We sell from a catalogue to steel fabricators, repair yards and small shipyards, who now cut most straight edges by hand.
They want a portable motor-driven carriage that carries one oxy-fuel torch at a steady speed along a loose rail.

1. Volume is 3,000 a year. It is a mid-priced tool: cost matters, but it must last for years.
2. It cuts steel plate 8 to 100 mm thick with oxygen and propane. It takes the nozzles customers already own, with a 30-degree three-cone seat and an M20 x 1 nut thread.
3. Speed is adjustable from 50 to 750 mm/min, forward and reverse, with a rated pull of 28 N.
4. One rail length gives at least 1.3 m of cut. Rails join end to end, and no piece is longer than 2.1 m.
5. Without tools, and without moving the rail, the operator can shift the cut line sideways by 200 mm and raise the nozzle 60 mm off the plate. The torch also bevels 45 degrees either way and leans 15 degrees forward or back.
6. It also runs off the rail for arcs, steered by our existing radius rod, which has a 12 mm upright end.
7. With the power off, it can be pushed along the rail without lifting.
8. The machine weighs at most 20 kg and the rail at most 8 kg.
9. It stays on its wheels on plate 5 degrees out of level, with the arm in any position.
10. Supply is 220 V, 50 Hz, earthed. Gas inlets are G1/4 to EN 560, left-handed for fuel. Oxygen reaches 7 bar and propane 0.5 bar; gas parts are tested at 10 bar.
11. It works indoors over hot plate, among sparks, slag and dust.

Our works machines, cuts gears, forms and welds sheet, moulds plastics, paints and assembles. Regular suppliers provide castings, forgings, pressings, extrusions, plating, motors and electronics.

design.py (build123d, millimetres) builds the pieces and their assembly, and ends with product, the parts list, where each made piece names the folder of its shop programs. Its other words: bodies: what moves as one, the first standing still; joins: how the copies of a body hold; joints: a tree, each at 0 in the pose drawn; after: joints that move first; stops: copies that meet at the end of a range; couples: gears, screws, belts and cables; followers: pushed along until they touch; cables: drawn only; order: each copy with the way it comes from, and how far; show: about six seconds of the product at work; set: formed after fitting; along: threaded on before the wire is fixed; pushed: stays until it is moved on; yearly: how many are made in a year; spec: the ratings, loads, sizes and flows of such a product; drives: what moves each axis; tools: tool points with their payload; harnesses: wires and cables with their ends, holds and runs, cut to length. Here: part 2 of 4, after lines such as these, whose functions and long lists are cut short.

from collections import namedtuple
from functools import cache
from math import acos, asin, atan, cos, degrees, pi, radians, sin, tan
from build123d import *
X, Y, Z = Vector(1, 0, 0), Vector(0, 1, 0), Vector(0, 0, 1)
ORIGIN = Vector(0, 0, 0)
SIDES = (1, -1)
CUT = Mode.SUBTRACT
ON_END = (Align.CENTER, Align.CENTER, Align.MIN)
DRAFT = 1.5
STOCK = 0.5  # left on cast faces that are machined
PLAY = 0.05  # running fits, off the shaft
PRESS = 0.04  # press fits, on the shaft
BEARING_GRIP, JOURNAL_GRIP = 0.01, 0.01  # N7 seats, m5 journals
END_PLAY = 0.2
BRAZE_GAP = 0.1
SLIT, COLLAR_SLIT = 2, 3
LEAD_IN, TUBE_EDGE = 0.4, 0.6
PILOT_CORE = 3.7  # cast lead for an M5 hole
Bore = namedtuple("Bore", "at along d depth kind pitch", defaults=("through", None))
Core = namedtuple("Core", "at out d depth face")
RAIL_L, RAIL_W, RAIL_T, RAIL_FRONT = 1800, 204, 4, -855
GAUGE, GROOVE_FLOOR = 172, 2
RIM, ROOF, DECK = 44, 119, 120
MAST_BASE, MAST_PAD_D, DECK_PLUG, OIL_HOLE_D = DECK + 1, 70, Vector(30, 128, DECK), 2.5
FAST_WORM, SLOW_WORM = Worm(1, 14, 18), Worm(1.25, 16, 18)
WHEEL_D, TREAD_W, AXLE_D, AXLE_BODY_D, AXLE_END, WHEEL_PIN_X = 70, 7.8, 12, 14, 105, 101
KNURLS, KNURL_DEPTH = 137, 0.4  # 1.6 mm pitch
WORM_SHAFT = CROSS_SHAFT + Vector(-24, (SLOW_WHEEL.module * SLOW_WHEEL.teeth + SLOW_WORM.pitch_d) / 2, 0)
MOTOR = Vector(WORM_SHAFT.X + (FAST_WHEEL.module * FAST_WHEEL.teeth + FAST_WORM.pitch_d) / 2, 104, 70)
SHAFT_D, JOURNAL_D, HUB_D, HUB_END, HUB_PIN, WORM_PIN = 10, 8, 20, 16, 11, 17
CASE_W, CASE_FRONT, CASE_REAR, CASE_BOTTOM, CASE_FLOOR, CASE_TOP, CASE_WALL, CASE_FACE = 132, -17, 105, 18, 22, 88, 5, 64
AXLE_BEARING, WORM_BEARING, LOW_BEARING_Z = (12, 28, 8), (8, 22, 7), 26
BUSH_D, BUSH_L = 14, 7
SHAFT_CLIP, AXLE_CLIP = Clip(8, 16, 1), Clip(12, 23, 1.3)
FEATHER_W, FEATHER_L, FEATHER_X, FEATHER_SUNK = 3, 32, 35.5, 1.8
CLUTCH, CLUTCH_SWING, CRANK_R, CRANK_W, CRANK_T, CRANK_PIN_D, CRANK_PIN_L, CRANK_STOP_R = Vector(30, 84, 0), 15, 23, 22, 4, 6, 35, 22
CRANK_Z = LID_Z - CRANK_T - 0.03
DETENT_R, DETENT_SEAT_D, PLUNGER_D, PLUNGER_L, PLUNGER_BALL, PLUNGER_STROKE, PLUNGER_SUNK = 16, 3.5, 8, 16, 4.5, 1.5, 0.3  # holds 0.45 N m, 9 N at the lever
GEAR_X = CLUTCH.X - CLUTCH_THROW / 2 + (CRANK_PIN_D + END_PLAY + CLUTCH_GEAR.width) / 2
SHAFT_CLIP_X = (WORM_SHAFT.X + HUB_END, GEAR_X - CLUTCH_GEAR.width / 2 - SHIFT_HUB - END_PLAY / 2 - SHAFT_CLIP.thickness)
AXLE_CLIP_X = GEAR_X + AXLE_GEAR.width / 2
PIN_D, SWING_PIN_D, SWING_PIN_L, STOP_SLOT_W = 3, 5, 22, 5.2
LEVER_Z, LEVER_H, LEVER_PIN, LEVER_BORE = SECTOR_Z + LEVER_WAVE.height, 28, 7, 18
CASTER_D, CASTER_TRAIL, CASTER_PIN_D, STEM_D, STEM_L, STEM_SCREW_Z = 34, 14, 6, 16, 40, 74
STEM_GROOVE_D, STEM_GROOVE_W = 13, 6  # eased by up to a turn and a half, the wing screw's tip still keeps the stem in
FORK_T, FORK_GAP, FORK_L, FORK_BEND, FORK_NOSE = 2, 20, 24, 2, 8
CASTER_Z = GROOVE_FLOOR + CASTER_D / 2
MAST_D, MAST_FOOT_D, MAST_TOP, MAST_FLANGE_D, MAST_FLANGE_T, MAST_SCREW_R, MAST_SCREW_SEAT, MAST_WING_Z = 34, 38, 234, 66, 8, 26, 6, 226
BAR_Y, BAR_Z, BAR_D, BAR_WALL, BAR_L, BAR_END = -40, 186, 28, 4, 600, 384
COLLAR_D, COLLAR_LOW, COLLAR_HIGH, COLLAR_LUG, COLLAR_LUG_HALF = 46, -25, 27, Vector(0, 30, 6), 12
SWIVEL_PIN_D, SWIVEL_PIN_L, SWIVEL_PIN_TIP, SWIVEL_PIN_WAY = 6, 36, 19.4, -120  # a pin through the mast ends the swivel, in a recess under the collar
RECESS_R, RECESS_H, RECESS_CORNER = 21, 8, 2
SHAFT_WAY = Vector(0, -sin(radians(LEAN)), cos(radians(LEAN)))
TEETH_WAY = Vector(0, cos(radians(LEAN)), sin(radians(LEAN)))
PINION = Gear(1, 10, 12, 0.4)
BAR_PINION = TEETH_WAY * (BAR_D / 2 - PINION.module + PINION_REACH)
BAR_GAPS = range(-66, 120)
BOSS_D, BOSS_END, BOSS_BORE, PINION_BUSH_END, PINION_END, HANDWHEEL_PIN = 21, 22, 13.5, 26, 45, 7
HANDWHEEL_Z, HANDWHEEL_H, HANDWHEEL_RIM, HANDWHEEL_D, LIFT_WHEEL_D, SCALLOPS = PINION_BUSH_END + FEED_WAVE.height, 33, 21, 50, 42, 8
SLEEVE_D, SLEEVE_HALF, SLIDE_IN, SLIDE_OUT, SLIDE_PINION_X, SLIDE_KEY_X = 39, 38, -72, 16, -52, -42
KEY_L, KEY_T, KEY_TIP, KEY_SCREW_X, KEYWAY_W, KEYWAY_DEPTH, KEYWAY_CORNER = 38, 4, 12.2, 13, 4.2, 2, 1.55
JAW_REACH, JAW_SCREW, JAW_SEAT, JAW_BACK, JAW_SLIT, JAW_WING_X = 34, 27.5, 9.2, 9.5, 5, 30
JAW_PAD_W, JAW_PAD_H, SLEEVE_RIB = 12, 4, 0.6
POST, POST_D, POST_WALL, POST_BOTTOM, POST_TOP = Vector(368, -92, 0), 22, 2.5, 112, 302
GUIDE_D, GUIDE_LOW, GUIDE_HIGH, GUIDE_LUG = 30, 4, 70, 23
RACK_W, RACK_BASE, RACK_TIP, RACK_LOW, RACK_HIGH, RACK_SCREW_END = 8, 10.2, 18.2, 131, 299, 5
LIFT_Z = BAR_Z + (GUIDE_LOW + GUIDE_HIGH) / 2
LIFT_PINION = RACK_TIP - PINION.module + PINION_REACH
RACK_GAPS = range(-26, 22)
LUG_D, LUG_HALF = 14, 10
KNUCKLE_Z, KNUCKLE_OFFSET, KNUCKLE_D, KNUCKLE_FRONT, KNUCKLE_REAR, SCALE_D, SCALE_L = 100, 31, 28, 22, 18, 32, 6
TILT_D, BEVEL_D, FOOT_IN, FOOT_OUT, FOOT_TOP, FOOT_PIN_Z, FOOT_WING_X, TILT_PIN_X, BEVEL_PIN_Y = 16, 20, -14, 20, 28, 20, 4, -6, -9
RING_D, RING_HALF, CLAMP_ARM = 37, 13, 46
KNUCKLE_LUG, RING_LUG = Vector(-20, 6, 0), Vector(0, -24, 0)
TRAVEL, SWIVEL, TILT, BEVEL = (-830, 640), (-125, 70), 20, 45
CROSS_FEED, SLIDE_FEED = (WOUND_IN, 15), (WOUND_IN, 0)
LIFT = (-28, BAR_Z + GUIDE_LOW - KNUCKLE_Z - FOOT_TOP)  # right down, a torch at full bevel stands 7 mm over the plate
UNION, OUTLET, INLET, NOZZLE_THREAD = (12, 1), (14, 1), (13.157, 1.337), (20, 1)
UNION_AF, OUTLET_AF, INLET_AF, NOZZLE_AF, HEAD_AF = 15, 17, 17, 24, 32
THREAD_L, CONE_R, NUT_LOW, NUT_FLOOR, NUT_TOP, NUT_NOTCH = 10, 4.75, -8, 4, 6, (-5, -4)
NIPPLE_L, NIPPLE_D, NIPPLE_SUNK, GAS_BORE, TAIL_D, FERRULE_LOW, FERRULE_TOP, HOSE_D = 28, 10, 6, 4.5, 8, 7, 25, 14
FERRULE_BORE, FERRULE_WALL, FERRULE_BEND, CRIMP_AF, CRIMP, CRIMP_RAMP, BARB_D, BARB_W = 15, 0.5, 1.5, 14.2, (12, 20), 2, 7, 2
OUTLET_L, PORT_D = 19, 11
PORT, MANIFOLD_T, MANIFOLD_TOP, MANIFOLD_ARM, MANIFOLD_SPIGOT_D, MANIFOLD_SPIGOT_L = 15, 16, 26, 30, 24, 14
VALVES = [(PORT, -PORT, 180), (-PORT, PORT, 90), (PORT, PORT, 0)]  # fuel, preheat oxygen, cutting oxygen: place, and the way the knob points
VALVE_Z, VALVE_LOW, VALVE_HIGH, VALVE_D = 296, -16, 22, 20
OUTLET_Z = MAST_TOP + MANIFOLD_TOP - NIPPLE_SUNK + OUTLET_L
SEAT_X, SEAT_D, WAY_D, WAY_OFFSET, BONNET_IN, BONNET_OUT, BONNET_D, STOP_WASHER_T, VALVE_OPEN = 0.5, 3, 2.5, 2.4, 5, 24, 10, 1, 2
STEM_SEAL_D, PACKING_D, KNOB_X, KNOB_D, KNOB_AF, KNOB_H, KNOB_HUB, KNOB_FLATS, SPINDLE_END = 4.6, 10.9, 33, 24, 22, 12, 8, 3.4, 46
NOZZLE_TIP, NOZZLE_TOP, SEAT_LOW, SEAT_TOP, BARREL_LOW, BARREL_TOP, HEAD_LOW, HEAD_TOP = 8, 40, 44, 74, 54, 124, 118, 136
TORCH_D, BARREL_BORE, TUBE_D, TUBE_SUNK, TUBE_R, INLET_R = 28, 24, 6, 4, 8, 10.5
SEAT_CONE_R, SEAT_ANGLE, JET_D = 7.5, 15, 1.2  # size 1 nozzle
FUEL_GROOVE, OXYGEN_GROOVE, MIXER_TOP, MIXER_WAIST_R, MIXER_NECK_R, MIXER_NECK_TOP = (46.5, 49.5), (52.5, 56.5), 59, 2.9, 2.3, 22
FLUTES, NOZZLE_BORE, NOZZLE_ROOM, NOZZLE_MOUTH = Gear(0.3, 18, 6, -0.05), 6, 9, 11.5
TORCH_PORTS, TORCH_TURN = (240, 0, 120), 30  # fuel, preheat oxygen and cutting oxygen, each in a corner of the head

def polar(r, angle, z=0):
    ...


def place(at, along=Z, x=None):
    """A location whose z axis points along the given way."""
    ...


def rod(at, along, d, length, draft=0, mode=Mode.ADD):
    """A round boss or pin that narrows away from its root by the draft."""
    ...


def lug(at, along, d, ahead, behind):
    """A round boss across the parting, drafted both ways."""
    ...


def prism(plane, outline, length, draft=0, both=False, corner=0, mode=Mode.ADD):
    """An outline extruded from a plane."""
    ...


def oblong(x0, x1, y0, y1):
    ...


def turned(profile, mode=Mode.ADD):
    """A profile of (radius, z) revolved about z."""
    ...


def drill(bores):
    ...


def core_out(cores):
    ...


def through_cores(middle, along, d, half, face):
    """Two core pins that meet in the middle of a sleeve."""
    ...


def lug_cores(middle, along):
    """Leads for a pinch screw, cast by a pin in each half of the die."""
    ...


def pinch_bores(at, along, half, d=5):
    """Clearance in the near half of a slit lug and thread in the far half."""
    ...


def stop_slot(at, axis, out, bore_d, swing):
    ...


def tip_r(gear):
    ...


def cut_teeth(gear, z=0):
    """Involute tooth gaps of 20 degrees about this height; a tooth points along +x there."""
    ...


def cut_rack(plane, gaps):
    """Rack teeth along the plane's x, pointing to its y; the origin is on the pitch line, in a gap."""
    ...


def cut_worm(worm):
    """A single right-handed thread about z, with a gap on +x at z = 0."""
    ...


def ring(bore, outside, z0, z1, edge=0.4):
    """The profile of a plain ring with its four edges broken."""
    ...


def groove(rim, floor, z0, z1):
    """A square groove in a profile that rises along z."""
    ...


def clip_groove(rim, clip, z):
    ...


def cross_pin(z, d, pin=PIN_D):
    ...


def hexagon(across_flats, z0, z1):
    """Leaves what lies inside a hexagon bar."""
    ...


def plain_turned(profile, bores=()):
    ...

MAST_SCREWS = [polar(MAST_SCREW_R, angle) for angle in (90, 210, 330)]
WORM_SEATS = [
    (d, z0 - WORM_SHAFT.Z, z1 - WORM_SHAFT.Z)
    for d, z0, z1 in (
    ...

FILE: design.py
def worm_shaft_blank(stock=0):
    half, tip = SLOW_WORM.length / 2, SLOW_WORM.pitch_d / 2 + SLOW_WORM.module
    (r, low, shoulder), (seat, wheel, high), (_, _, top) = ((d / 2 + stock, z0, z1) for d, z0, z1 in WORM_SEATS)
    below = [(0, low), (r - 0.4, low), (r, low + 0.4), (r, shoulder), (5.8, shoulder), (5.8, -half), (tip, -half)]
    above = [(tip, half), (6.1, half), (6.1, wheel), (seat, wheel), (seat, high - 0.3), (seat - 0.3, high), (r, high), (r, top - 0.4), (r - 0.4, top), (0, top)]
    return below + above


WORM_SHAFT_BORES = [Bore((SHAFT_D / 2, 0, MOTOR.Z - WORM_SHAFT.Z + HUB_PIN), -X, PIN_D, SHAFT_D)]


def make_worm_shaft():
    with BuildPart() as shaft:
        turned(worm_shaft_blank())
        cut_worm(SLOW_WORM)
        drill(WORM_SHAFT_BORES)
    return shaft.part


def cross_shaft_profile(body=SHAFT_D - 0.04):
    r, journal, shoulder, end = body / 2, (JOURNAL_D - PLAY) / 2, CASE_FACE - BUSH_L - END_PLAY / 2, CASE_FACE + 1
    tip = [(r, shoulder - 0.3), (r - 0.3, shoulder), (journal, shoulder), (journal, end - 0.5), (journal - 0.5, end), (0, end)]
    return [(q, -z) for q, z in tip[::-1]] + [corner for z in SHAFT_CLIP_X for corner in groove(*clip_groove(r, SHAFT_CLIP, z))] + tip


CROSS_SHAFT_BORES = cross_pin(WORM_SHAFT.X + HUB_PIN, SHAFT_D)


def make_cross_shaft():
    with BuildPart() as shaft:
        turned(cross_shaft_profile())
        with BuildSketch(Plane((SHAFT_D / 2 - FEATHER_SUNK, 0, FEATHER_X), Z, X)):
            SlotOverall(FEATHER_L, FEATHER_W)
        extrude(amount=3, mode=CUT)
        drill(CROSS_SHAFT_BORES)
    return shaft.part


def bush_profile(outside, z0, z1, flange_d, flange_end, nose=0.4):
    r, q = JOURNAL_D / 2, (outside + PRESS) / 2
    return [(r + 0.3, z0), (q - nose, z0), (q, z0 + 2 * nose), (q, z1), (flange_d / 2, z1), (flange_d / 2, flange_end - 0.4), (flange_d / 2 - 0.4, flange_end), (r + 0.3, flange_end), (r, flange_end - 0.3), (r, z0 + 0.3)]


CASE_BUSH = bush_profile(BUSH_D, -BUSH_L, 0, 18, 2)


def make_case_bush():
    return plain_turned(CASE_BUSH)


AXLE_SHOULDER = CASE_FACE - AXLE_BEARING[2] - END_PLAY / 2
AXLE_SEATS = [(AXLE_BODY_D - 0.04, 0, AXLE_SHOULDER), (AXLE_D + JOURNAL_GRIP, AXLE_SHOULDER, CASE_FACE), (AXLE_D - 0.03, CASE_FACE, AXLE_END)]  # gear, bearing, wheel


def axle_profile(stock=0):
    body, journal, end = (d / 2 + over for (d, _, _), over in zip(AXLE_SEATS, (0, stock, stock)))
    half = [(body, AXLE_SHOULDER - 0.3), (body - 0.3, AXLE_SHOULDER), (journal, AXLE_SHOULDER), (journal, CASE_FACE - 0.5), (end, CASE_FACE), (end, AXLE_END - 0.6 - stock), (end - 0.6 - stock, AXLE_END), (0, AXLE_END)]
    return [(r, -z) for r, z in half[::-1]] + groove(*clip_groove(body, AXLE_CLIP, AXLE_CLIP_X)) + half


AXLE_BORES = [bore for z in (-WHEEL_PIN_X, GEAR_X - HUB_PIN, WHEEL_PIN_X) for bore in cross_pin(z, AXLE_BODY_D)]


def make_axle():
    return plain_turned(axle_profile(), AXLE_BORES)


def tread(d, half):
    """A wheel's rim: the rib runs in the rail's groove, the shoulders clear the rail."""
    shoulder, rib = d / 2 - (RAIL_T - GROOVE_FLOOR) - 0.6, TREAD_W / 2
    side = [(shoulder - 1, half), (shoulder, half - 1), (shoulder, rib), (d / 2 - 0.5, rib), (d / 2, rib - 0.5)]
    return [(r, -z) for r, z in side] + side[::-1]


def drive_wheel_profile():
    r, inner, outer = AXLE_D / 2, CASE_FACE + 0.4 - GAUGE / 2, AXLE_END - GAUGE / 2
    return [(r + 0.5, inner), (7.8, inner), (8.2, inner + 0.4), (8.2, -11), *tread(WHEEL_D, 11), (11, 11), (11, outer - 0.8), (10.2, outer), (r + 0.5, outer), (r, outer - 0.5), (r, inner + 0.5)]


DRIVE_WHEEL_BORES = cross_pin(WHEEL_PIN_X - GAUGE / 2, 22)


def make_drive_wheel():
    """The tread's knurl is cut, not rolled, so the diameter stays as turned."""
    floor, crest = WHEEL_D / 2 - KNURL_DEPTH, WHEEL_D / 2 + 0.1
    with BuildPart() as wheel:
        turned(drive_wheel_profile())
        drill(DRIVE_WHEEL_BORES)
        notch = Face(Wire.make_polygon([(floor, 0, -TREAD_W / 2), (crest, floor - crest, -TREAD_W / 2), (crest, crest - floor, -TREAD_W / 2)]))
        cutter = Solid.extrude(notch, Z * TREAD_W)
        add([cutter.rotate(Axis.Z, k * 360 / KNURLS) for k in range(KNURLS)], mode=CUT)
    return wheel.part


CRANK_BORES = [Bore(polar(DETENT_R, side * CLUTCH_SWING - 90, CRANK_T), -Z, DETENT_SEAT_D, CRANK_T) for side in SIDES] + [Bore((0, -CRANK_R, CRANK_T), -Z, CRANK_PIN_D, CRANK_T)]


def crank_outline():
    with BuildSketch() as outline:
        with Locations((0, -CRANK_R / 2)):
            SlotCenterToCenter(CRANK_R, CRANK_W, rotation=90)
        Circle(JOURNAL_D / 2, mode=CUT)
    return outline.sketch


def make_clutch_crank():
    with BuildPart() as crank:
        extrude(crank_outline(), CRANK_T)
        drill(CRANK_BORES)
    return crank.part


def stem_profile(d, z0, z1, spigot, *between):
    """A shaft from z0 to z1 whose 8 mm spigot is plug-welded in a plate."""
    r, q = (d - PLAY) / 2, (JOURNAL_D - 0.1) / 2
    return [(0, z0 - spigot), (q - 0.4, z0 - spigot), (q, z0 - spigot + 0.4), (q, z0), (r, z0), *between, (r, z1 - 0.8), (r - 0.8, z1), (0, z1)]


CLUTCH_SHAFT = stem_profile(SHAFT_D, CRANK_T, LEVER_Z + LEVER_BORE - 1 - CRANK_Z, CRANK_T)
CLUTCH_SHAFT_BORES = [Bore((SHAFT_D / 2, 0, LEVER_Z + LEVER_PIN - CRANK_Z), -X, PIN_D, SHAFT_D)]


def make_clutch_shaft():
    return plain_turned(CLUTCH_SHAFT, CLUTCH_SHAFT_BORES)


# ---------------------------------------------------------------- clutch lever and casters

LEVER_CORES = [Core(ORIGIN, -Z, SHAFT_D - 0.8, LEVER_H - 5, 17)]
LEVER_BORES = [Bore(ORIGIN, Z, SHAFT_D, LEVER_BORE, "seat"), Bore((8.5, 0, LEVER_PIN), -X, PIN_D, 17)]


def cast_clutch_lever():
    with BuildPart() as lever:
        turned([(0, 0), (8.5, 0), (8.5, LEVER_H - 1), (7.5, LEVER_H), (0, LEVER_H + 0.6)])
        prism(Plane.YZ, [(6.5, 12), (54, 10), (54, LEVER_H + 1), (6.5, LEVER_H - 1)], 3.5, 3, both=True, corner=1.5)
        prism(Plane.YZ, [(-13, 17), (-6.5, 12), (-6.5, LEVER_H - 1), (-13, LEVER_H - 1.5)], 2.5, 3, both=True, corner=1)  # pointer
        core_out(LEVER_CORES)
    return lever.part


def make_clutch_lever():
    with BuildPart() as lever:
        add(cast_clutch_lever())
        drill(LEVER_BORES)
    return lever.part


def fork_cheek():
    """One cheek of a caster's fork, as (y, z) from the middle of its top."""
    with BuildSketch() as cheek:
        nose = Vector(-CASTER_TRAIL, CASTER_Z - RIM)
        front, back = nose + polar(FORK_NOSE, 150), nose + polar(FORK_NOSE, -45)
        with BuildLine():
            Polyline(back, (FORK_L / 2, -8), (FORK_L / 2, 0), (-FORK_L / 2, 0), (-FORK_L / 2, -8), front)
            ThreePointArc(front, nose + polar(FORK_NOSE, 230), back)
        make_face()
        with Locations(nose):
            Circle(CASTER_PIN_D / 2 + 0.1, mode=CUT)
    return cheek.sketch


def make_caster_fork():
    with BuildPart() as fork:
        with BuildSketch(Plane.XZ):
            RectangleRounded(FORK_GAP + 2 * FORK_T, 80, FORK_BEND + FORK_T, align=(Align.CENTER, Align.MAX))
            with Locations((0, -FORK_T)):
                RectangleRounded(FORK_GAP, 80, FORK_BEND, align=(Align.CENTER, Align.MAX), mode=CUT)
        extrude(amount=30, both=True)
        with BuildSketch(Plane.YZ):
            add(fork_cheek())
        extrude(amount=FORK_GAP, both=True, mode=Mode.INTERSECT)
        rod(ORIGIN, -Z, JOURNAL_D, FORK_T, mode=CUT)
    return fork.part


STEM_GROOVE = ((STEM_D - PLAY) / 2, STEM_GROOVE_D / 2, STEM_SCREW_Z - RIM - STEM_GROOVE_W / 2, STEM_SCREW_Z - RIM + STEM_GROOVE_W / 2)
CASTER_STEM = stem_profile(STEM_D, 0, STEM_L, FORK_T, *groove(*STEM_GROOVE))
CASTER_HUB = (FORK_GAP - 0.3) / 2
CASTER_WHEEL = [(3.4, -CASTER_HUB), (6, -CASTER_HUB), (6, -8), *tread(CASTER_D, 8), (6, 8), (6, CASTER_HUB), (3.4, CASTER_HUB), (3, CASTER_HUB - 0.4), (3, 0.4 - CASTER_HUB)]
CASTER_CLIP_X = FORK_GAP / 2 + FORK_T + 0.3
CASTER_PIN = [(0, -14), (4.5, -14), (5, -13.5), (5, -12), (2.97, -12), (2.97, CASTER_CLIP_X), (2.5, CASTER_CLIP_X), (2.5, CASTER_CLIP_X + 0.75), (2.97, CASTER_CLIP_X + 0.75), (2.97, 14.5), (2.5, 15), (0, 15)]


def make_caster_stem():
    return plain_turned(CASTER_STEM)


def make_caster_wheel():
    return plain_turned(CASTER_WHEEL)


def make_caster_pin():
    return plain_turned(CASTER_PIN)


# ---------------------------------------------------------------- mast, holder, bar and slide

MAST_H, MAST_SHOULDER = MAST_TOP - MAST_BASE, BAR_Z + COLLAR_LOW - MAST_BASE
MAST_BORES = [
    *[Bore(at + Z * MAST_SCREW_SEAT, -Z, 5.5, MAST_SCREW_SEAT) for at in MAST_SCREWS],
    Bore((0, MAST_D / 2, MAST_WING_Z - MAST_BASE), -Y, 5, 7, "tap through"),
    Bore(polar(MAST_D / 2, SWIVEL_PIN_WAY, MAST_SHOULDER + RECESS_H / 2), polar(-1, SWIVEL_PIN_WAY), SWIVEL_PIN_D, MAST_D + 1),
]


def cast_mast():
    with BuildPart() as mast:
        flange = [(14, 5), (18, -STOCK), (MAST_FLANGE_D / 2, -STOCK), (MAST_FLANGE_D / 2 - 0.4, MAST_FLANGE_T - 1), (MAST_FLANGE_D / 2 - 1.2, MAST_FLANGE_T), (MAST_FOOT_D / 2 + 1.8, MAST_FLANGE_T)]
        column = [(MAST_FOOT_D / 2 + 0.7, MAST_FLANGE_T + 1.2), (MAST_FOOT_D / 2, MAST_SHOULDER + STOCK), (MAST_D / 2 + 1.3, MAST_SHOULDER + STOCK), (MAST_D / 2 + 0.3, MAST_H + STOCK), (11.3, MAST_H + STOCK)]
        turned(flange + column)
        for at in MAST_SCREWS:
            rod(at + Z * MAST_SCREW_SEAT, Z, 9.8, 3.5, -3, CUT)
    return mast.part


def make_mast():
    with BuildPart() as mast:
        add(cast_mast())
        r, q = (MAST_D - PLAY) / 2, MANIFOLD_SPIGOT_D / 2
        socket = [(0, MAST_H - MANIFOLD_SPIGOT_L - 2), (q, MAST_H - MANIFOLD_SPIGOT_L - 2), (q, MAST_H - 0.5), (q + 0.5, MAST_H)]
        turned([*socket, (r - 0.8, MAST_H), (r, MAST_H - 0.8), (r, MAST_SHOULDER), (25, MAST_SHOULDER), (25, MAST_H + 2), (0, MAST_H + 2)], CUT)
        split(bisect_by=Plane.XY, keep=Keep.TOP)
        drill(MAST_BORES)
    return mast.part


def on_sleeve(centre, along_shaft, toward_teeth):
    """(y, z) of a point of a bar sleeve's section."""
    at = centre + SHAFT_WAY * along_shaft + TEETH_WAY * toward_teeth
    return at.Y, at.Z


def bar_sleeve(centre, ahead, behind):
    """The cast sleeve round the cross bar, with its jaw and the leaning pinion boss; centre lies in the parting."""
    jaw = [on_sleeve(centre, s, n) for s, n in ((JAW_SEAT - 1, -15), (JAW_SEAT + 2, -JAW_REACH - 1), (-JAW_BACK - 1, -JAW_REACH - 1), (-JAW_BACK - 1, -15))]
    for side, length in ((1, ahead), (-1, behind)):
        rod(centre, X * side, SLEEVE_D, length, 0.8)
        prism(Plane.YZ.offset(centre.X), jaw, side * length, 0.8, corner=2)
    rod(centre + BAR_PINION - SHAFT_WAY * 7, SHAFT_WAY, BOSS_D, BOSS_END + STOCK + 7)
    with Locations(place(centre + BAR_PINION + SHAFT_WAY * (BOSS_END + STOCK), SHAFT_WAY)):
        Cone(BOSS_D / 2, 0, 1, align=ON_END)
    with Locations(place(centre + BAR_PINION - SHAFT_WAY * 7, -SHAFT_WAY)):
        Cone(BOSS_D / 2, 0, 5, align=ON_END)


def sleeve_cores(centre, ahead, behind):
    """Pins of the two die halves in the bar's bore."""
    return through_cores(centre + X * (ahead - behind) / 2, X, BAR_D, (ahead + behind) / 2, 0)


def sleeve_bores(centre, key_x, wings):
    """What is machined along the handwheel's shaft: the pinion's bore and the screw holes of the jaw."""
    boss, jaw = centre + BAR_PINION + SHAFT_WAY * BOSS_END, Vector(0, centre.Y, centre.Z) - TEETH_WAY * JAW_SCREW + SHAFT_WAY * JAW_SEAT
    keys = [key_x + side * KEY_SCREW_X for side in SIDES]
    return [
        Bore(boss + SHAFT_WAY * 2, -SHAFT_WAY, BOSS_D + 1, 2, "flat"),
        Bore(boss, -SHAFT_WAY, BOSS_BORE, BOSS_END + PINION.width / 2 + 0.3, "seat"),
        *[Bore(jaw + X * x + SHAFT_WAY * 2, -SHAFT_WAY, 12, 2, "flat") for x in keys + wings],
        *[Bore(jaw + X * x, -SHAFT_WAY, 4.5, JAW_SEAT - 1, "blind") for x in keys],
        *[Bore(jaw + X * x, -SHAFT_WAY, 5.5, JAW_SEAT - 1, "blind") for x in wings],
        *[Bore(jaw + X * x, -SHAFT_WAY, 5, JAW_SEAT + JAW_BACK + 1, "tap through") for x in wings],
    ]


def slit_jaw(centre):
    slit = [on_sleeve(centre, s, n) for s, n in ((KEY_T / 2, -10), (KEY_T / 2, -JAW_REACH - 3), (KEY_T / 2 - JAW_SLIT, -JAW_REACH - 3), (KEY_T / 2 - JAW_SLIT, -10))]
    prism(Plane.YZ.offset(-100), slit, 200, mode=CUT)


HOLDER_BAR = Vector(0, BAR_Y, 0)
HOLDER_CORES = through_cores(Z * (COLLAR_LOW + COLLAR_HIGH) / 2, Z, MAST_D, (COLLAR_HIGH - COLLAR_LOW) / 2, COLLAR_D)
HOLDER_SLEEVE_BORES = sleeve_bores(HOLDER_BAR, 0, [side * JAW_WING_X for side in SIDES])
HOLDER_SIDE_BORES = [Bore(HOLDER_BAR + X * SLEEVE_HALF, -X, BAR_D, 2 * SLEEVE_HALF + 1, "seat"), *pinch_bores(COLLAR_LUG, -X, COLLAR_LUG_HALF, 8)]
HOLDER_LOW_BORES = [Bore(Z * COLLAR_LOW, Z, MAST_D, COLLAR_HIGH - COLLAR_LOW + 1, "seat")]
RECESS_ENDS = [SWIVEL_PIN_WAY - end for end in SWIVEL]  # where the pin points, as the holder sees it
RECESS_MIDDLE = sum(RECESS_ENDS) / 2
RECESS_APEX = polar(-SWIVEL_PIN_D / 2 / sin(radians(RECESS_ENDS[0] - RECESS_MIDDLE)), RECESS_MIDDLE)  # where the planes of its two end faces meet


def cast_bar_holder():
    with BuildPart() as holder:
        rod(Z * COLLAR_LOW, Z, COLLAR_D, COLLAR_HIGH - COLLAR_LOW)
        bar_sleeve(HOLDER_BAR, SLEEVE_HALF, SLEEVE_HALF)
        lug(HOLDER_BAR, X, SLEEVE_D + 2 * SLEEVE_RIB, 1, 1)  # rib along the parting
        jaw_pad = oblong(-JAW_PAD_W / 2, JAW_PAD_W / 2, -JAW_REACH, -5)
        prism(Plane(HOLDER_BAR, X, SHAFT_WAY), jaw_pad, JAW_SEAT + JAW_PAD_H, corner=JAW_PAD_W / 2 - 0.5)
        prism(Plane.YZ, [(BAR_Y + 4, -17), (-20, -21), (-20, 22), (BAR_Y + 4, 22)], 4, 3, both=True)  # web
        lug(COLLAR_LUG, X, 20, COLLAR_LUG_HALF, COLLAR_LUG_HALF)
        prism(Plane.YZ, oblong(18, COLLAR_LUG.Y, COLLAR_LUG.Z - 9, COLLAR_LUG.Z + 9), COLLAR_LUG_HALF - 1, DRAFT, both=True)
        core_out(HOLDER_CORES + sleeve_cores(HOLDER_BAR, SLEEVE_HALF, SLEEVE_HALF))
    return holder.part


def make_bar_holder():
    with BuildPart() as holder:
        add(cast_bar_holder())
        drill(HOLDER_LOW_BORES + HOLDER_SIDE_BORES + HOLDER_SLEEVE_BORES)
        with BuildSketch(Plane.XY.offset(COLLAR_LOW)) as recess:
            Circle(RECESS_R)
            Polygon(RECESS_APEX, *[RECESS_APEX + polar(COLLAR_D, angle) for angle in (RECESS_ENDS[0], RECESS_MIDDLE + 180, RECESS_ENDS[1])], align=None, mode=CUT)
            fillet(recess.vertices().sort_by_distance(RECESS_APEX)[-2:], RECESS_CORNER)
        extrude(amount=RECESS_H, mode=CUT)
        slit_jaw(HOLDER_BAR)
        with Locations(COLLAR_LUG):
            Box(COLLAR_SLIT, 30, 80, mode=CUT)
    return holder.part


GUIDE = Vector(0, POST.Y - BAR_Y, LIFT_Z - BAR_Z)
SLIDE_PARTING = X * SLIDE_PINION_X
SLIDE_SPANS = (SLIDE_OUT - SLIDE_PINION_X, SLIDE_PINION_X - SLIDE_IN)
WEB_LOW, WEB_HIGH, WEB_HALF = -5, 9, 5
LIFT_BOSS = GUIDE - Y * LIFT_PINION
GUIDE_LUGS = [GUIDE + Vector(0, -GUIDE_LUG, side * 26) for side in SIDES]
SLIDE_CORES = through_cores(GUIDE, Z, POST_D, (GUIDE_HIGH - GUIDE_LOW) / 2, GUIDE_D)
SLIDE_SLEEVE_BORES = sleeve_bores(SLIDE_PARTING, SLIDE_KEY_X, [SLIDE_KEY_X])
SLIDE_SIDE_BORES = [
    Bore(X * SLIDE_OUT, -X, BAR_D, SLIDE_OUT - SLIDE_IN + 1, "seat"),
    Bore(LIFT_BOSS + X * BOSS_END, -X, BOSS_BORE, BOSS_END + LUG_HALF + 1, "ream"),
    *[bore for at in GUIDE_LUGS for bore in pinch_bores(at, -X, LUG_HALF)],
]
SLIDE_TOP_BORES = [Bore((0, GUIDE.Y, GUIDE_HIGH), -Z, POST_D, GUIDE_HIGH - GUIDE_LOW + 1, "seat")]


def rib_room(mode=Mode.ADD):
    prism(Plane.YZ.offset(SLIDE_PINION_X), oblong(-25, -14.5, WEB_LOW - 1, WEB_HIGH + 1), -SLIDE_PINION_X, 1, mode=mode)


def cast_torch_slide():
    with BuildPart() as slide:
        bar_sleeve(SLIDE_PARTING, *SLIDE_SPANS)
        rod((0, GUIDE.Y, GUIDE_LOW), Z, GUIDE_D, GUIDE_HIGH - GUIDE_LOW)
        web = [(-15, WEB_LOW), (-15, WEB_HIGH), (-21, WEB_HIGH), (GUIDE.Y + 13, 46), (GUIDE.Y + 13, GUIDE_LOW + 1), (GUIDE.Y + 16, GUIDE_LOW + 1), (-21, WEB_LOW)]
        prism(Plane.YZ, web, WEB_HALF, 2, both=True)
        with BuildPart():  # a low rib keeps the sleeve behind the web free of undercut
            rod(SLIDE_PARTING, X, SLEEVE_D, -SLIDE_PINION_X, -0.8)
            rib_room(Mode.INTERSECT)
        lug(LIFT_BOSS, X, BOSS_D, BOSS_END, LUG_HALF)
        for at, d in ((LIFT_BOSS, BOSS_D), *[(at, LUG_D) for at in GUIDE_LUGS]):
            prism(Plane.YZ, oblong(at.Y, GUIDE.Y - 9, at.Z - d / 2 + 1, at.Z + d / 2 - 1), LUG_HALF - 1, DRAFT, both=True)
        for at in GUIDE_LUGS:
            lug(at, X, LUG_D, LUG_HALF, LUG_HALF)
        core_out(SLIDE_CORES + sleeve_cores(SLIDE_PARTING, *SLIDE_SPANS))
        rod(LIFT_BOSS, X, BOSS_BORE - 2, BOSS_END, -DRAFT, CUT)
        rod(LIFT_BOSS, -X, BOSS_BORE - 2, LUG_HALF, -DRAFT, CUT)
    return slide.part


def make_torch_slide():
    with BuildPart() as slide:
        add(cast_torch_slide())
        drill(SLIDE_TOP_BORES + SLIDE_SIDE_BORES + SLIDE_SLEEVE_BORES)
        slit_jaw(ORIGIN)
        with Locations(GUIDE - Y * 22):
            Box(RACK_W + 0.1, 30, 80, mode=CUT)  # the rack runs in this slit and keeps the post from turning
    return slide.part


KEYWAY = (-KEY_L / 2 - CROSS_FEED[1] - 1, POST.X + SLIDE_KEY_X + KEY_L / 2 + SLIDE_FEED[1] + 1)  # its ends are the outer stops


def make_cross_bar():
    with BuildPart() as bar:
        rod(X * BAR_END, -X, BAR_D - PLAY, BAR_L)
        rod(X * BAR_END, -X, BAR_D - 2 * BAR_WALL, BAR_L, mode=CUT)
        chamfer(bar.edges().filter_by(GeomType.CIRCLE), TUBE_EDGE)
        prism(Plane.XY.offset(KEYWAY_DEPTH - BAR_D / 2), oblong(*KEYWAY, -KEYWAY_W / 2, KEYWAY_W / 2), -3, corner=KEYWAY_CORNER, mode=CUT)
        cut_rack(Plane(Z * (BAR_D / 2 - PINION.module), X, -Y), BAR_GAPS)
    return bar.part


KEY_BORES = [Bore((side * KEY_SCREW_X, -JAW_SCREW, KEY_T), -Z, 4, KEY_T, "tap through") for side in SIDES]


def bar_key_outline():
    with BuildSketch() as outline:
        Polygon(*oblong(-KEY_L / 2, KEY_L / 2, -JAW_REACH, -KEY_TIP), align=None)
        with Locations((0, -JAW_SCREW)):
            Circle(3, mode=CUT)
    return outline.sketch


def make_bar_key():
    with BuildPart() as key:
        extrude(bar_key_outline(), KEY_T)
        drill(KEY_BORES)
    return key.part


def pinion_blank():
    half, r = PINION.width / 2, (JOURNAL_D - PLAY) / 2
    return [(0, -half), (tip_r(PINION) - 0.8, -half), (tip_r(PINION), 0.8 - half), (tip_r(PINION), half), (r, half), (r, PINION_END - 0.5), (r - 0.5, PINION_END), (0, PINION_END)]


PINION_BORES = cross_pin(HANDWHEEL_Z + HANDWHEEL_PIN, JOURNAL_D)
PINION_BUSH = bush_profile(BOSS_BORE, PINION.width / 2 + 0.03, BOSS_END, 18, PINION_BUSH_END, 1.3)
HANDWHEEL_BORES = [Bore(ORIGIN, Z, JOURNAL_D, 20, "seat"), *cross_pin(HANDWHEEL_PIN, 18)]


def make_pinion():
    with BuildPart() as pinion:
        turned(pinion_blank())
        cut_teeth(PINION)
        drill(PINION_BORES)
    return pinion.part


def make_pinion_bush():
    return plain_turned(PINION_BUSH)


def cast_handwheel(d):
    r, top = d / 2, HANDWHEEL_H
    with BuildPart() as wheel:
        hub = [(0, top - 4), (3, top - 4), (3.7, 0), (8, 0), (8.7, top - 4.5), (9.7, top - 3.5)]
        turned([*hub, (r - 5.7, top - 3.5), (r - 4.7, top - 4.5), (r - 4.2, HANDWHEEL_RIM), (r, HANDWHEEL_RIM), (r, HANDWHEEL_RIM + 2.5), (r - 0.4, top - 2), (r - 2, top - 0.6), (0, top)])
        for k in range(SCALLOPS):
            rod(polar(r + 6.6, 360 * (k + 0.5) / SCALLOPS, HANDWHEEL_RIM), Z, 16, top - HANDWHEEL_RIM, -2, CUT)
    return wheel.part


def make_handwheel(d=HANDWHEEL_D):
    with BuildPart() as wheel:
        add(cast_handwheel(d))
        drill(HANDWHEEL_BORES)
    return wheel.part


def make_lift_handwheel():
    return make_handwheel(LIFT_WHEEL_D)


# ---------------------------------------------------------------- post, knuckle and torch clamp

RACK_SCREW_Z = (RACK_LOW + RACK_SCREW_END, RACK_HIGH - RACK_SCREW_END)
RACK_SCREW_SEAT = POST_D / 2 - POST_WALL + 0.1
POST_STOP_Z = BAR_Z + GUIDE_HIGH - LIFT[0] + PIN_D / 2
POST_REAR_BORES = [
    *[Bore((0, POST_D / 2, z), -Y, 7, POST_D / 2 + RACK_SCREW_SEAT, "flat") for z in RACK_SCREW_Z],  # the rack's screws go in through the far wall
    *[Bore((0, -RACK_SCREW_SEAT, z), -Y, 3.4, 3) for z in RACK_SCREW_Z],
    Bore((0, POST_D / 2, POST_STOP_Z), -Y, PIN_D, 4),  # stop pin that keeps the post in its guide
    *cross_pin(KNUCKLE_Z + FOOT_PIN_Z, POST_D),
]
RACK_BORES = [Bore((0, -RACK_BASE, z), -Y, 3, RACK_TIP - RACK_BASE, "tap through") for z in RACK_SCREW_Z]


def make_lift_post():
    with BuildPart() as post:
        rod(Z * POST_BOTTOM, Z, POST_D - PLAY, POST_TOP - POST_BOTTOM)
        rod(Z * POST_BOTTOM, Z, POST_D - 2 * POST_WALL, POST_TOP - POST_BOTTOM, mode=CUT)
        chamfer(post.edges().filter_by(GeomType.CIRCLE), TUBE_EDGE)
        prism(Plane.XY.offset(RACK_LOW - 1), oblong(-8, 8, -POST_D, -RACK_BASE), POST_TOP, mode=CUT)  # flat under the rack
        drill(POST_REAR_BORES)
    return post.part


def make_lift_rack():
    with BuildPart() as rack:
        prism(Plane.XY.offset(RACK_LOW), oblong(-RACK_W / 2, RACK_W / 2, -RACK_TIP, -RACK_BASE), RACK_HIGH - RACK_LOW)
        cut_rack(Plane((0, PINION.module - RACK_TIP, LIFT_Z), Z, X), RACK_GAPS)
        drill(RACK_BORES)
    return rack.part


FOOT_CORES = [*through_cores(X * (FOOT_IN + FOOT_OUT) / 2, X, TILT_D, (FOOT_OUT - FOOT_IN) / 2, KNUCKLE_D), Core(Z * FOOT_TOP, Z, POST_D - 1, FOOT_TOP - (POST_BOTTOM - KNUCKLE_Z) - STOCK, 27)]
TILT_SLOT_L = KNUCKLE_D * sin(radians(TILT) + asin(SWING_PIN_D / KNUCKLE_D))
FOOT_SIDE_BORES = [Bore(X * FOOT_IN, X, TILT_D, FOOT_OUT - FOOT_IN + 1, "seat")]
FOOT_TOP_BORES = [Bore(Z * FOOT_TOP, -Z, POST_D, FOOT_TOP - (POST_BOTTOM - KNUCKLE_Z), "seat")]
FOOT_JIG_BORES = [*cross_pin(FOOT_PIN_Z, 27), Bore((FOOT_WING_X, -17, 0), Y, 5, 11, "tap through")]


def cast_post_foot():
    with BuildPart() as foot:
        rod(X * FOOT_IN, X, KNUCKLE_D, FOOT_OUT - FOOT_IN)
        rod(ORIGIN, Z, 27, FOOT_TOP)
        rod((FOOT_WING_X, -9, 0), -Y, 12, 8, 3)
        rod((FOOT_WING_X, -17, 0), Y, PILOT_CORE, 6, 3, CUT)
        core_out(FOOT_CORES)
    return foot.part


def make_post_foot():
    with BuildPart() as foot:
        add(cast_post_foot())
        drill(FOOT_SIDE_BORES + FOOT_TOP_BORES + FOOT_JIG_BORES)
        with BuildSketch(Plane((TILT_PIN_X, 0, 0), Y, -Z)):
            SlotOverall(TILT_SLOT_L, STOP_SLOT_W)
        extrude(amount=KNUCKLE_D, mode=CUT)
    return foot.part


TILT_SHOULDER, TILT_END = KNUCKLE_OFFSET + FOOT_IN, KNUCKLE_OFFSET + FOOT_OUT - 1
KNUCKLE_CORES = [
    Core(Y * KNUCKLE_REAR, Y, BEVEL_D - 1, KNUCKLE_REAR, KNUCKLE_D - 1),
    Core(Y * -KNUCKLE_FRONT, -Y, BEVEL_D - 1, KNUCKLE_FRONT, SCALE_D),
    Core(X * (TILT_END + STOCK), X, 10.5, TILT_END - 12.5, TILT_D + 2 * STOCK),
]
KNUCKLE_BORES = [Bore(Y * -KNUCKLE_FRONT, Y, BEVEL_D, KNUCKLE_FRONT + KNUCKLE_REAR + 1, "seat")]
KNUCKLE_TOP_BORES = pinch_bores(KNUCKLE_LUG, -Z, LUG_HALF)
KNUCKLE_JIG_BORES = [Bore((KNUCKLE_OFFSET + TILT_PIN_X, 0, -TILT_D / 2), Z, SWING_PIN_D, TILT_D)]
BEVEL_TICKS, TICK_DEPTH = range(-BEVEL, BEVEL + 1, 15), 0.3


def spigot_stock(at, along, d, length):
    """Turns a cast spigot to size, with its shoulder and a lead-in."""
    r = (d - PLAY) / 2
    with BuildPart(mode=Mode.PRIVATE) as chips:
        turned([(r, 0), (r + 8, 0), (r + 8, length + 2), (0, length + 2), (0, length), (r - 0.6, length), (r, length - 0.6)])
    add(chips.part.moved(place(at, along)), mode=CUT)


def ticks(angles, y0, y1):
    """Engraved lines along y on the top of the scale's flange."""
    for angle in angles:
        x, z = (SCALE_D / 2 - TICK_DEPTH) * sin(radians(angle)), (SCALE_D / 2 - TICK_DEPTH) * cos(radians(angle))
        prism(Plane.XZ.offset(-y1), [(x, z), (x + 2 * tan(radians(30)), z + 2), (x - 2 * tan(radians(30)), z + 2)], y1 - y0, mode=CUT)


def cast_bevel_knuckle():
    with BuildPart() as knuckle:
        rod(Y * -KNUCKLE_FRONT, Y, KNUCKLE_D - 1, KNUCKLE_FRONT + KNUCKLE_REAR)
        rod(Y * -KNUCKLE_FRONT, Y, SCALE_D, SCALE_L)
        rod(Y * (SCALE_L - KNUCKLE_FRONT), Y, SCALE_D, 0.6, 80)
        rod(ORIGIN, X, 22, TILT_SHOULDER + STOCK)
        rod(ORIGIN, X, TILT_D + 2 * STOCK, TILT_END + STOCK)
        lug(KNUCKLE_LUG, Z, LUG_D, LUG_HALF, LUG_HALF)
        prism(Plane.XY, oblong(KNUCKLE_LUG.X, -8, KNUCKLE_LUG.Y - 6, KNUCKLE_LUG.Y + 6), LUG_HALF - 2, DRAFT, both=True)
        core_out(KNUCKLE_CORES + lug_cores(KNUCKLE_LUG, Z))
    return knuckle.part


def make_bevel_knuckle():
    with BuildPart() as knuckle:
        add(cast_bevel_knuckle())
        spigot_stock(X * (TILT_SHOULDER - PLAY), X, TILT_D, TILT_END - TILT_SHOULDER + PLAY)
        drill(KNUCKLE_BORES + KNUCKLE_TOP_BORES + KNUCKLE_JIG_BORES)
        with Locations((KNUCKLE_LUG.X, 0, 0)):
            Box(24, 60, SLIT, mode=CUT)
        stop_slot(Y * BEVEL_PIN_Y, Y, -Z, BEVEL_D, BEVEL)
        ticks(BEVEL_TICKS, -KNUCKLE_FRONT, SCALE_L - KNUCKLE_FRONT)
    return knuckle.part


BEVEL_END = CLAMP_ARM + KNUCKLE_FRONT + KNUCKLE_REAR
CLAMP_CORES = [*through_cores(ORIGIN, Z, TORCH_D, RING_HALF, RING_D), Core(Y * (BEVEL_END + STOCK), Y, 14, BEVEL_END - 20, BEVEL_D + 2 * STOCK)]
CLAMP_TOP_BORES = [Bore(Z * RING_HALF, -Z, TORCH_D, 2 * RING_HALF + 1, "seat")]
CLAMP_SIDE_BORES = pinch_bores(RING_LUG, X, LUG_HALF)
CLAMP_JIG_BORES = [Bore((0, CLAMP_ARM + KNUCKLE_FRONT + BEVEL_PIN_Y, -BEVEL_D / 2), Z, SWING_PIN_D, BEVEL_D)]


def cast_torch_clamp():
    with BuildPart() as clamp:
        rod(Z * -RING_HALF, Z, RING_D, 2 * RING_HALF)
        rod(ORIGIN, Y, 24, CLAMP_ARM)
        rod(Y * (CLAMP_ARM - SCALE_L + 1), Y, SCALE_D, SCALE_L - 1 + STOCK / 2)
        rod(Y * (CLAMP_ARM - SCALE_L + 1), -Y, SCALE_D, 0.8, 80)
        rod(Y * (CLAMP_ARM + STOCK / 2), Y, SCALE_D, 0.6, 85)
        rod(ORIGIN, Y, BEVEL_D + 2 * STOCK, BEVEL_END + STOCK)
        lug(RING_LUG, X, LUG_D, LUG_HALF, LUG_HALF)
        prism(Plane.YZ, oblong(RING_LUG.Y, -13, -6, 6), LUG_HALF - 2, DRAFT, both=True)
        core_out(CLAMP_CORES + lug_cores(RING_LUG, X))
    return clamp.part


def make_torch_clamp():
    with BuildPart() as clamp:
        add(cast_torch_clamp())
        spigot_stock(Y * (CLAMP_ARM - PLAY), Y, BEVEL_D, BEVEL_END - CLAMP_ARM + PLAY)
        drill(CLAMP_TOP_BORES + CLAMP_SIDE_BORES + CLAMP_JIG_BORES)
        with Locations(RING_LUG):
            Box(SLIT, 24, 40, mode=CUT)
        ticks([0], CLAMP_ARM - SCALE_L, CLAMP_ARM)
    return clamp.part

# ---------------------------------------------------------------- distributor, valves and hose unions

MANIFOLD_MID = MANIFOLD_T / 2 + 2
MANIFOLD_TOP_BORES = [bore for x, y, _ in VALVES for bore in (Bore((x, y, MANIFOLD_TOP), -Z, PORT_D, NIPPLE_SUNK, "flat"), Bore((x, y, MANIFOLD_TOP), -Z, 5, MANIFOLD_TOP - MANIFOLD_MID + 1, "blind"))]
MANIFOLD_SIDE_BORES = [
    bore
    for side in SIDES
    for bore in (Bore((-MANIFOLD_ARM, side * PORT, MANIFOLD_MID), X, PORT_D, NIPPLE_SUNK, "flat"), Bore((-MANIFOLD_ARM, side * PORT, MANIFOLD_MID), X, 5.5, MANIFOLD_ARM + PORT + 1, "blind"))
]  # oxygen feeds two valves and fuel the third


def forged_distributor():
    with BuildPart() as body:
        for side in SIDES:
            rod(Z * MANIFOLD_MID, Z * side, 40, MANIFOLD_T / 2 - 1, 5)
            rod((-MANIFOLD_ARM + 0.5, side * PORT, MANIFOLD_MID), X, 15, MANIFOLD_ARM + PORT - 0.5)
            with Locations(place((-MANIFOLD_ARM + 0.5, side * PORT, MANIFOLD_MID), -X)):
                Cone(7.5, 0, 2.5, align=ON_END)
        for x, y, _ in VALVES:
            rod((x, y, MANIFOLD_MID), Z, 22, MANIFOLD_TOP + 1 - MANIFOLD_MID, 4)
            rod((x, y, MANIFOLD_MID), -Z, 22, MANIFOLD_T / 2, 5)
        rod(Z * MANIFOLD_MID, -Z, MAST_D + 1, MANIFOLD_MID + 1, 4)
        rod(ORIGIN, -Z, MANIFOLD_SPIGOT_D + 3.5, MANIFOLD_SPIGOT_L + 1, 3.5)
    return body.part


def make_distributor():
    with BuildPart() as body:
        add(forged_distributor())
        spigot_stock(ORIGIN, -Z, MANIFOLD_SPIGOT_D, MANIFOLD_SPIGOT_L)
        split(bisect_by=Plane.XY.offset(MANIFOLD_TOP), keep=Keep.BOTTOM)
        split(bisect_by=Plane.YZ.offset(-MANIFOLD_ARM), keep=Keep.TOP)
        drill(MANIFOLD_TOP_BORES + MANIFOLD_SIDE_BORES)
    return body.part


def male_end(size, neck_d, z1, length=THREAD_L):
    """A threaded end that finishes at z1, rising from its neck."""
    r = size[0] / 2
    return [(neck_d / 2, z1 - length), (r, z1 - length), (r, z1 - 0.7), (r - 0.7, z1)]


def cone_mouth(bore, z):
    return [(CONE_R, z), (bore / 2, z - CONE_R + bore / 2)]


VALVE_SOCKET, VALVE_ENTRY = VALVE_LOW + NIPPLE_SUNK, -8.5
VALVE_BODY = [
    *[(0, VALVE_ENTRY + 2.2), (3.75, VALVE_ENTRY), (3.75, VALVE_SOCKET), (NIPPLE_D / 2, VALVE_SOCKET), (NIPPLE_D / 2, VALVE_LOW)],
    *[(6.5, VALVE_LOW), (7, VALVE_LOW + 0.5), (7, -9.2), (VALVE_D / 2, -6.2), (VALVE_D / 2, 6.2), (7.2, 9), (5.2, 9)],
    *male_end(UNION, 10.4, VALVE_HIGH),
    *cone_mouth(7.5, VALVE_HIGH),
    *[(3.75, 14.2), (0, 12)],
]
VALVE_SIDE_BORES = [
    Bore(X * VALVE_D / 2, -X, BONNET_D, VALVE_D / 2 - BONNET_IN, "flat"),
    Bore(X * BONNET_IN, -X, 7, BONNET_IN - SEAT_X, "flat"),
    Bore(X * SEAT_X, -X, SEAT_D, 6, "blind"),
]
VALVE_WAYS = [Bore((-WAY_OFFSET, 0, VALVE_ENTRY), Z, WAY_D, -VALVE_ENTRY, "blind"), Bore((WAY_OFFSET, 0, 14.2), -Z, WAY_D, 13, "blind")]  # in behind the seat, out before it
BONNET = [(3, BONNET_IN), (4.6, BONNET_IN), ((BONNET_D - BRAZE_GAP) / 2, BONNET_IN + 0.35), *male_end(UNION, BONNET_D - BRAZE_GAP, BONNET_OUT), (3, BONNET_OUT)]
NEEDLE_X = SEAT_X + VALVE_OPEN  # where the needle is as wide as the seat
SPINDLE_THREAD, SPINDLE_SHOULDER = (9, BONNET_OUT - 1), KNOB_X + KNOB_HUB - 2
SPINDLE = [
    *[(0, NEEDLE_X - 1.5), (SEAT_D / 2 - 0.6, NEEDLE_X - 1.5), (SEAT_D / 2 + 0.8, NEEDLE_X + 2), (SEAT_D / 2 + 0.8, SPINDLE_THREAD[0] - 0.7), (3, SPINDLE_THREAD[0]), (3, SPINDLE_THREAD[1])],
    *[(STEM_SEAL_D / 2, SPINDLE_THREAD[1]), (STEM_SEAL_D / 2, SPINDLE_SHOULDER), (1.5, SPINDLE_SHOULDER), (1.5, SPINDLE_END - 0.4), (1.1, SPINDLE_END), (0, SPINDLE_END)],
]
STOP_WASHER = oblong(STEM_SEAL_D / 2 + PLAY, PACKING_D / 2, 0, STOP_WASHER_T)  # the open spindle's thread stops on it, not on the packing
PACKING = oblong(STEM_SEAL_D / 2, PACKING_D / 2, 0, NUT_FLOOR - STOP_WASHER_T)  # drawn just nipped; the gland nut has 1.7 mm of thread left, and a third of a turn squeezes it 11 %
TAIL_GROOVES = [(TAIL_D / 2, BARB_D / 2, z, z + BARB_W) for z in (FERRULE_LOW + FERRULE_WALL - BARB_W, 11, 15, 19)]  # the first locks the ferrule, the others the hose
TAIL = [
    *[(GAS_BORE / 2, -1.5), (CONE_R - 1.5, -1.5), (5.3, 5.3 - CONE_R), (5.3, NUT_FLOOR), (TAIL_D / 2, NUT_FLOOR)],
    *[corner for span in TAIL_GROOVES for corner in groove(*span)],
    *[(TAIL_D / 2, FERRULE_TOP - 2), (3.3, FERRULE_TOP), (GAS_BORE / 2, FERRULE_TOP)],
]
VALVE_TAIL_TOP, VALVE_TAIL_R = VALVE_Z + VALVE_SOCKET - OUTLET_Z, (NIPPLE_D - BRAZE_GAP) / 2
VALVE_TAIL = [*TAIL[:2], (6.3, 6.3 - CONE_R), (6.3, NUT_FLOOR), (VALVE_TAIL_R, NUT_FLOOR), (VALVE_TAIL_R, VALVE_TAIL_TOP - 0.35), (VALVE_TAIL_R - 0.35, VALVE_TAIL_TOP), (GAS_BORE / 2, VALVE_TAIL_TOP)]


def make_valve_body():
    return plain_turned(VALVE_BODY, VALVE_SIDE_BORES + VALVE_WAYS)


def make_valve_tail():
    return plain_turned(VALVE_TAIL)


def make_valve_bonnet():
    return plain_turned(BONNET)


def make_valve_spindle():
    with BuildPart() as spindle:
        turned(SPINDLE)
        for side in SIDES:
            prism(Plane.XY.offset(KNOB_X), oblong(-4, 4, side * KNOB_FLATS / 2, side * 4), KNOB_HUB, mode=CUT)  # flats that the knob turns it by
    return spindle.part


def make_valve_packing():
    return plain_turned(PACKING)


def make_stop_washer():
    return plain_turned(STOP_WASHER)


KNOB_SLOT = (STEM_SEAL_D + 0.1, KNOB_FLATS + 0.1)
VALVE_KNOB = [(KNOB_FLATS / 2, 0), (5, 0), (KNOB_D / 2, 4), (KNOB_D / 2, KNOB_H - 1), (KNOB_D / 2 - 1, KNOB_H), (5, KNOB_H), (5, KNOB_HUB), (KNOB_FLATS / 2, KNOB_HUB)]


def make_valve_knob():
    with BuildPart() as knob:
        turned(VALVE_KNOB)
        hexagon(KNOB_AF, 0, KNOB_H)
        Box(*KNOB_SLOT, KNOB_HUB, align=ON_END, mode=CUT)
    return knob.part


def hex_outside(across_flats, z0, z1):
    """The chamfered outside of a piece turned from hexagon bar."""
    r, corner = across_flats / 2 - 0.3, across_flats / 3**0.5 + 0.1
    drop = (corner - r) * tan(radians(30))
    return [(r, z0), (corner, z0 + drop), (corner, z1 - drop), (r, z1)]


def nut_notch(across_flats):
    """The groove across the corners that marks a left-handed nut."""
    return across_flats / 3**0.5 + 0.1, across_flats / 2 + 0.1, *NUT_NOTCH


def cap_nut_profile(across_flats, size, hole, low=NUT_LOW, floor=NUT_FLOOR, top=NUT_TOP, left=False):
    r, core, outside = size[0] / 2, (size[0] - size[1]) / 2, hex_outside(across_flats, low, top)
    notch = groove(*nut_notch(across_flats)) if left else []
    return [(r + 0.3, low), *outside[:2], *notch, *outside[2:], (hole / 2, top), (hole / 2, floor), (core, floor), (core, floor - 2.3), (r, floor - 2.3), (r, low + 0.3)]


UNION_NUT = cap_nut_profile(UNION_AF, UNION, TAIL_D + 0.2)
GLAND_NUT = cap_nut_profile(UNION_AF, UNION, 5)
INLET_NUT = cap_nut_profile(INLET_AF, INLET, TAIL_D + 0.2)
NOZZLE_FLANGE = 2.5
NOZZLE_NUT = cap_nut_profile(NOZZLE_AF, NOZZLE_THREAD, 13.5, -7, SEAT_LOW - NOZZLE_TOP + NOZZLE_FLANGE, 9)
VALVE_NUT = cap_nut_profile(OUTLET_AF, OUTLET, NIPPLE_D + 0.2)
FUEL_NUT = cap_nut_profile(INLET_AF, INLET, TAIL_D + 0.2, left=True)
FUEL_UNION_NUT = cap_nut_profile(UNION_AF, UNION, TAIL_D + 0.2, left=True)
FUEL_VALVE_NUT = cap_nut_profile(OUTLET_AF, OUTLET, NIPPLE_D + 0.2, left=True)


def hex_turned(profile, across_flats, bores=()):
    with BuildPart() as piece:
        turned(profile)
        hexagon(across_flats, min(z for _, z in profile), max(z for _, z in profile))
        drill(bores)
    return piece.part


def make_union_nut():
    return hex_turned(UNION_NUT, UNION_AF)


def make_gland_nut():
    return hex_turned(GLAND_NUT, UNION_AF)


def make_inlet_nut():
    return hex_turned(INLET_NUT, INLET_AF)


def make_valve_nut():
    return hex_turned(VALVE_NUT, OUTLET_AF)


def make_fuel_nut():
    return hex_turned(FUEL_NUT, INLET_AF)


def make_fuel_union_nut():
    return hex_turned(FUEL_UNION_NUT, UNION_AF)


def make_fuel_valve_nut():
    return hex_turned(FUEL_VALVE_NUT, OUTLET_AF)


def make_nozzle_nut():
    return hex_turned(NOZZLE_NUT, NOZZLE_AF)


def nipple_profile(size, socket_d, length=NIPPLE_L):
    neck = socket_d - BRAZE_GAP
    return [(GAS_BORE / 2, -length), (neck / 2 - 0.35, -length), (neck / 2, 0.35 - length), *male_end(size, neck, 0), *cone_mouth(GAS_BORE, 0)]


def make_torch_nipple():
    return plain_turned(nipple_profile(UNION, NIPPLE_D))


def make_inlet_nipple():
    return plain_turned(nipple_profile(INLET, PORT_D))


def make_outlet_nipple():
    return plain_turned(nipple_profile(OUTLET, PORT_D, OUTLET_L))


def make_hose_tail():
    return plain_turned(TAIL)


def ferrule_form(inset, top, crimped=True):
    with BuildPart() as form:
        rod(Z * (FERRULE_LOW + inset), Z, FERRULE_BORE + 2 * (FERRULE_WALL - inset), top - FERRULE_LOW - inset)
        fillet(form.edges().group_by(Axis.Z)[0], FERRULE_BEND - inset)
        if crimped:
            flat, (low, high) = CRIMP_AF / 2 - inset, CRIMP
            jaw = [(flat + 1, low - CRIMP_RAMP), (flat + 1, high + CRIMP_RAMP), (flat, high), (flat, low)]
            for k in range(6):
                prism(Plane.XZ.rotated((0, 0, 60 * k + 30)), jaw, FERRULE_BORE / 2, both=True, mode=CUT)
    return form.part


def make_ferrule():
    """As crimped: a round cup that slips over the 6.3 x 14 hose on its tail, its middle closed to a hexagon that squeezes the hose's wall by 24 %."""
    with BuildPart() as ferrule:
        add(ferrule_form(0, FERRULE_TOP))
        add(ferrule_form(FERRULE_WALL, FERRULE_TOP), mode=CUT)
        rod(Z * FERRULE_LOW, Z, BARB_D, FERRULE_WALL, mode=CUT)
    return ferrule.part


# ---------------------------------------------------------------- torch


def on_cone(z):
    return SEAT_CONE_R - (z - SEAT_LOW) * tan(radians(SEAT_ANGLE)), z


def slanted(angle, start, end, d):
    """A gas way drilled from (radius, z) to (radius, z) at this angle round the torch."""
    a, b = polar(start[0], angle, start[1]), polar(end[0], angle, end[1])
    return Bore(a, (b - a).normalized(), d, (b - a).length, "blind")


TORCH_R, PLUG_R = TORCH_D / 2 - 0.05, (BARREL_BORE - BRAZE_GAP) / 2
BARREL = ring(BARREL_BORE, 2 * TORCH_R, BARREL_LOW, BARREL_TOP, 0.3)  # it slides on over the seat, once the tubes are brazed and tested
BARREL_VENT = [Bore((0, TORCH_D / 2, SEAT_TOP + 6), -Y, 2, 3)]  # lets out the hot air of the last braze, and would show a leak
TORCH_HEAD = [(0, HEAD_LOW), (PLUG_R - 0.4, HEAD_LOW), (PLUG_R, HEAD_LOW + 0.4), (PLUG_R, BARREL_TOP), *hex_outside(HEAD_AF, BARREL_TOP, HEAD_TOP), (0, HEAD_TOP)]
HEAD_TOP_BORES = [Bore(polar(INLET_R, angle, HEAD_TOP), -Z, NIPPLE_D, NIPPLE_SUNK, "flat") for angle in TORCH_PORTS]
HEAD_LOW_BORES = [
    bore for angle in TORCH_PORTS for bore in (Bore(polar(TUBE_R, angle, HEAD_LOW), Z, TUBE_D + BRAZE_GAP, TUBE_SUNK, "flat"), Bore(polar(TUBE_R + 0.8, angle, HEAD_LOW + TUBE_SUNK), Z, 3.5, 8.5, "blind"))
]
TORCH_SEAT = [
    *[on_cone(SEAT_LOW), (9.3, SEAT_LOW), (10, SEAT_LOW + 0.7), (10, 52), (9.3, 52), (9.3, BARREL_LOW), (PLUG_R - 0.4, BARREL_LOW)],
    *[(PLUG_R, BARREL_LOW + 0.4), (PLUG_R, SEAT_TOP - 0.4), (PLUG_R - 0.4, SEAT_TOP), (0, SEAT_TOP), (0, 64), (3.25, 62), (3.25, on_cone(59.86)[1])],
]
SEAT_SOCKETS = [Bore(polar(TUBE_R, angle, SEAT_TOP), -Z, TUBE_D + BRAZE_GAP, TUBE_SUNK, "flat") for angle in TORCH_PORTS]
SEAT_WAYS = [slanted(angle, (r, SEAT_TOP - TUBE_SUNK + 0.7), end, d) for angle, r, end, d in zip(TORCH_PORTS, (7.6, 7.6, 7.2), ((6.9, 47.3), (5.3, 53.3), (2.4, 61.3)), (2, 2, 2.5))]
MIXER_TIP = NOZZLE_TIP + 0.5
MIXER_NECK = (tip_r(FLUTES), MIXER_NECK_R, MIXER_TIP + FLUTES.width, MIXER_NECK_TOP)
MIXER = [
    *[(JET_D / 2, MIXER_TIP), (tip_r(FLUTES) - 0.3, MIXER_TIP), (tip_r(FLUTES), MIXER_TIP + 0.3), *groove(*MIXER_NECK), (tip_r(FLUTES), NOZZLE_TOP), (8, NOZZLE_TOP), (8, 42.13)],
    *[corner for z0, z1 in (FUEL_GROOVE, OXYGEN_GROOVE) for corner in (on_cone(z0), (MIXER_WAIST_R, z0), (MIXER_WAIST_R, z1), on_cone(z1))],
    *[on_cone(MIXER_TOP), (1.5, MIXER_TOP), (1.5, 23), (JET_D / 2, 22.5)],
]
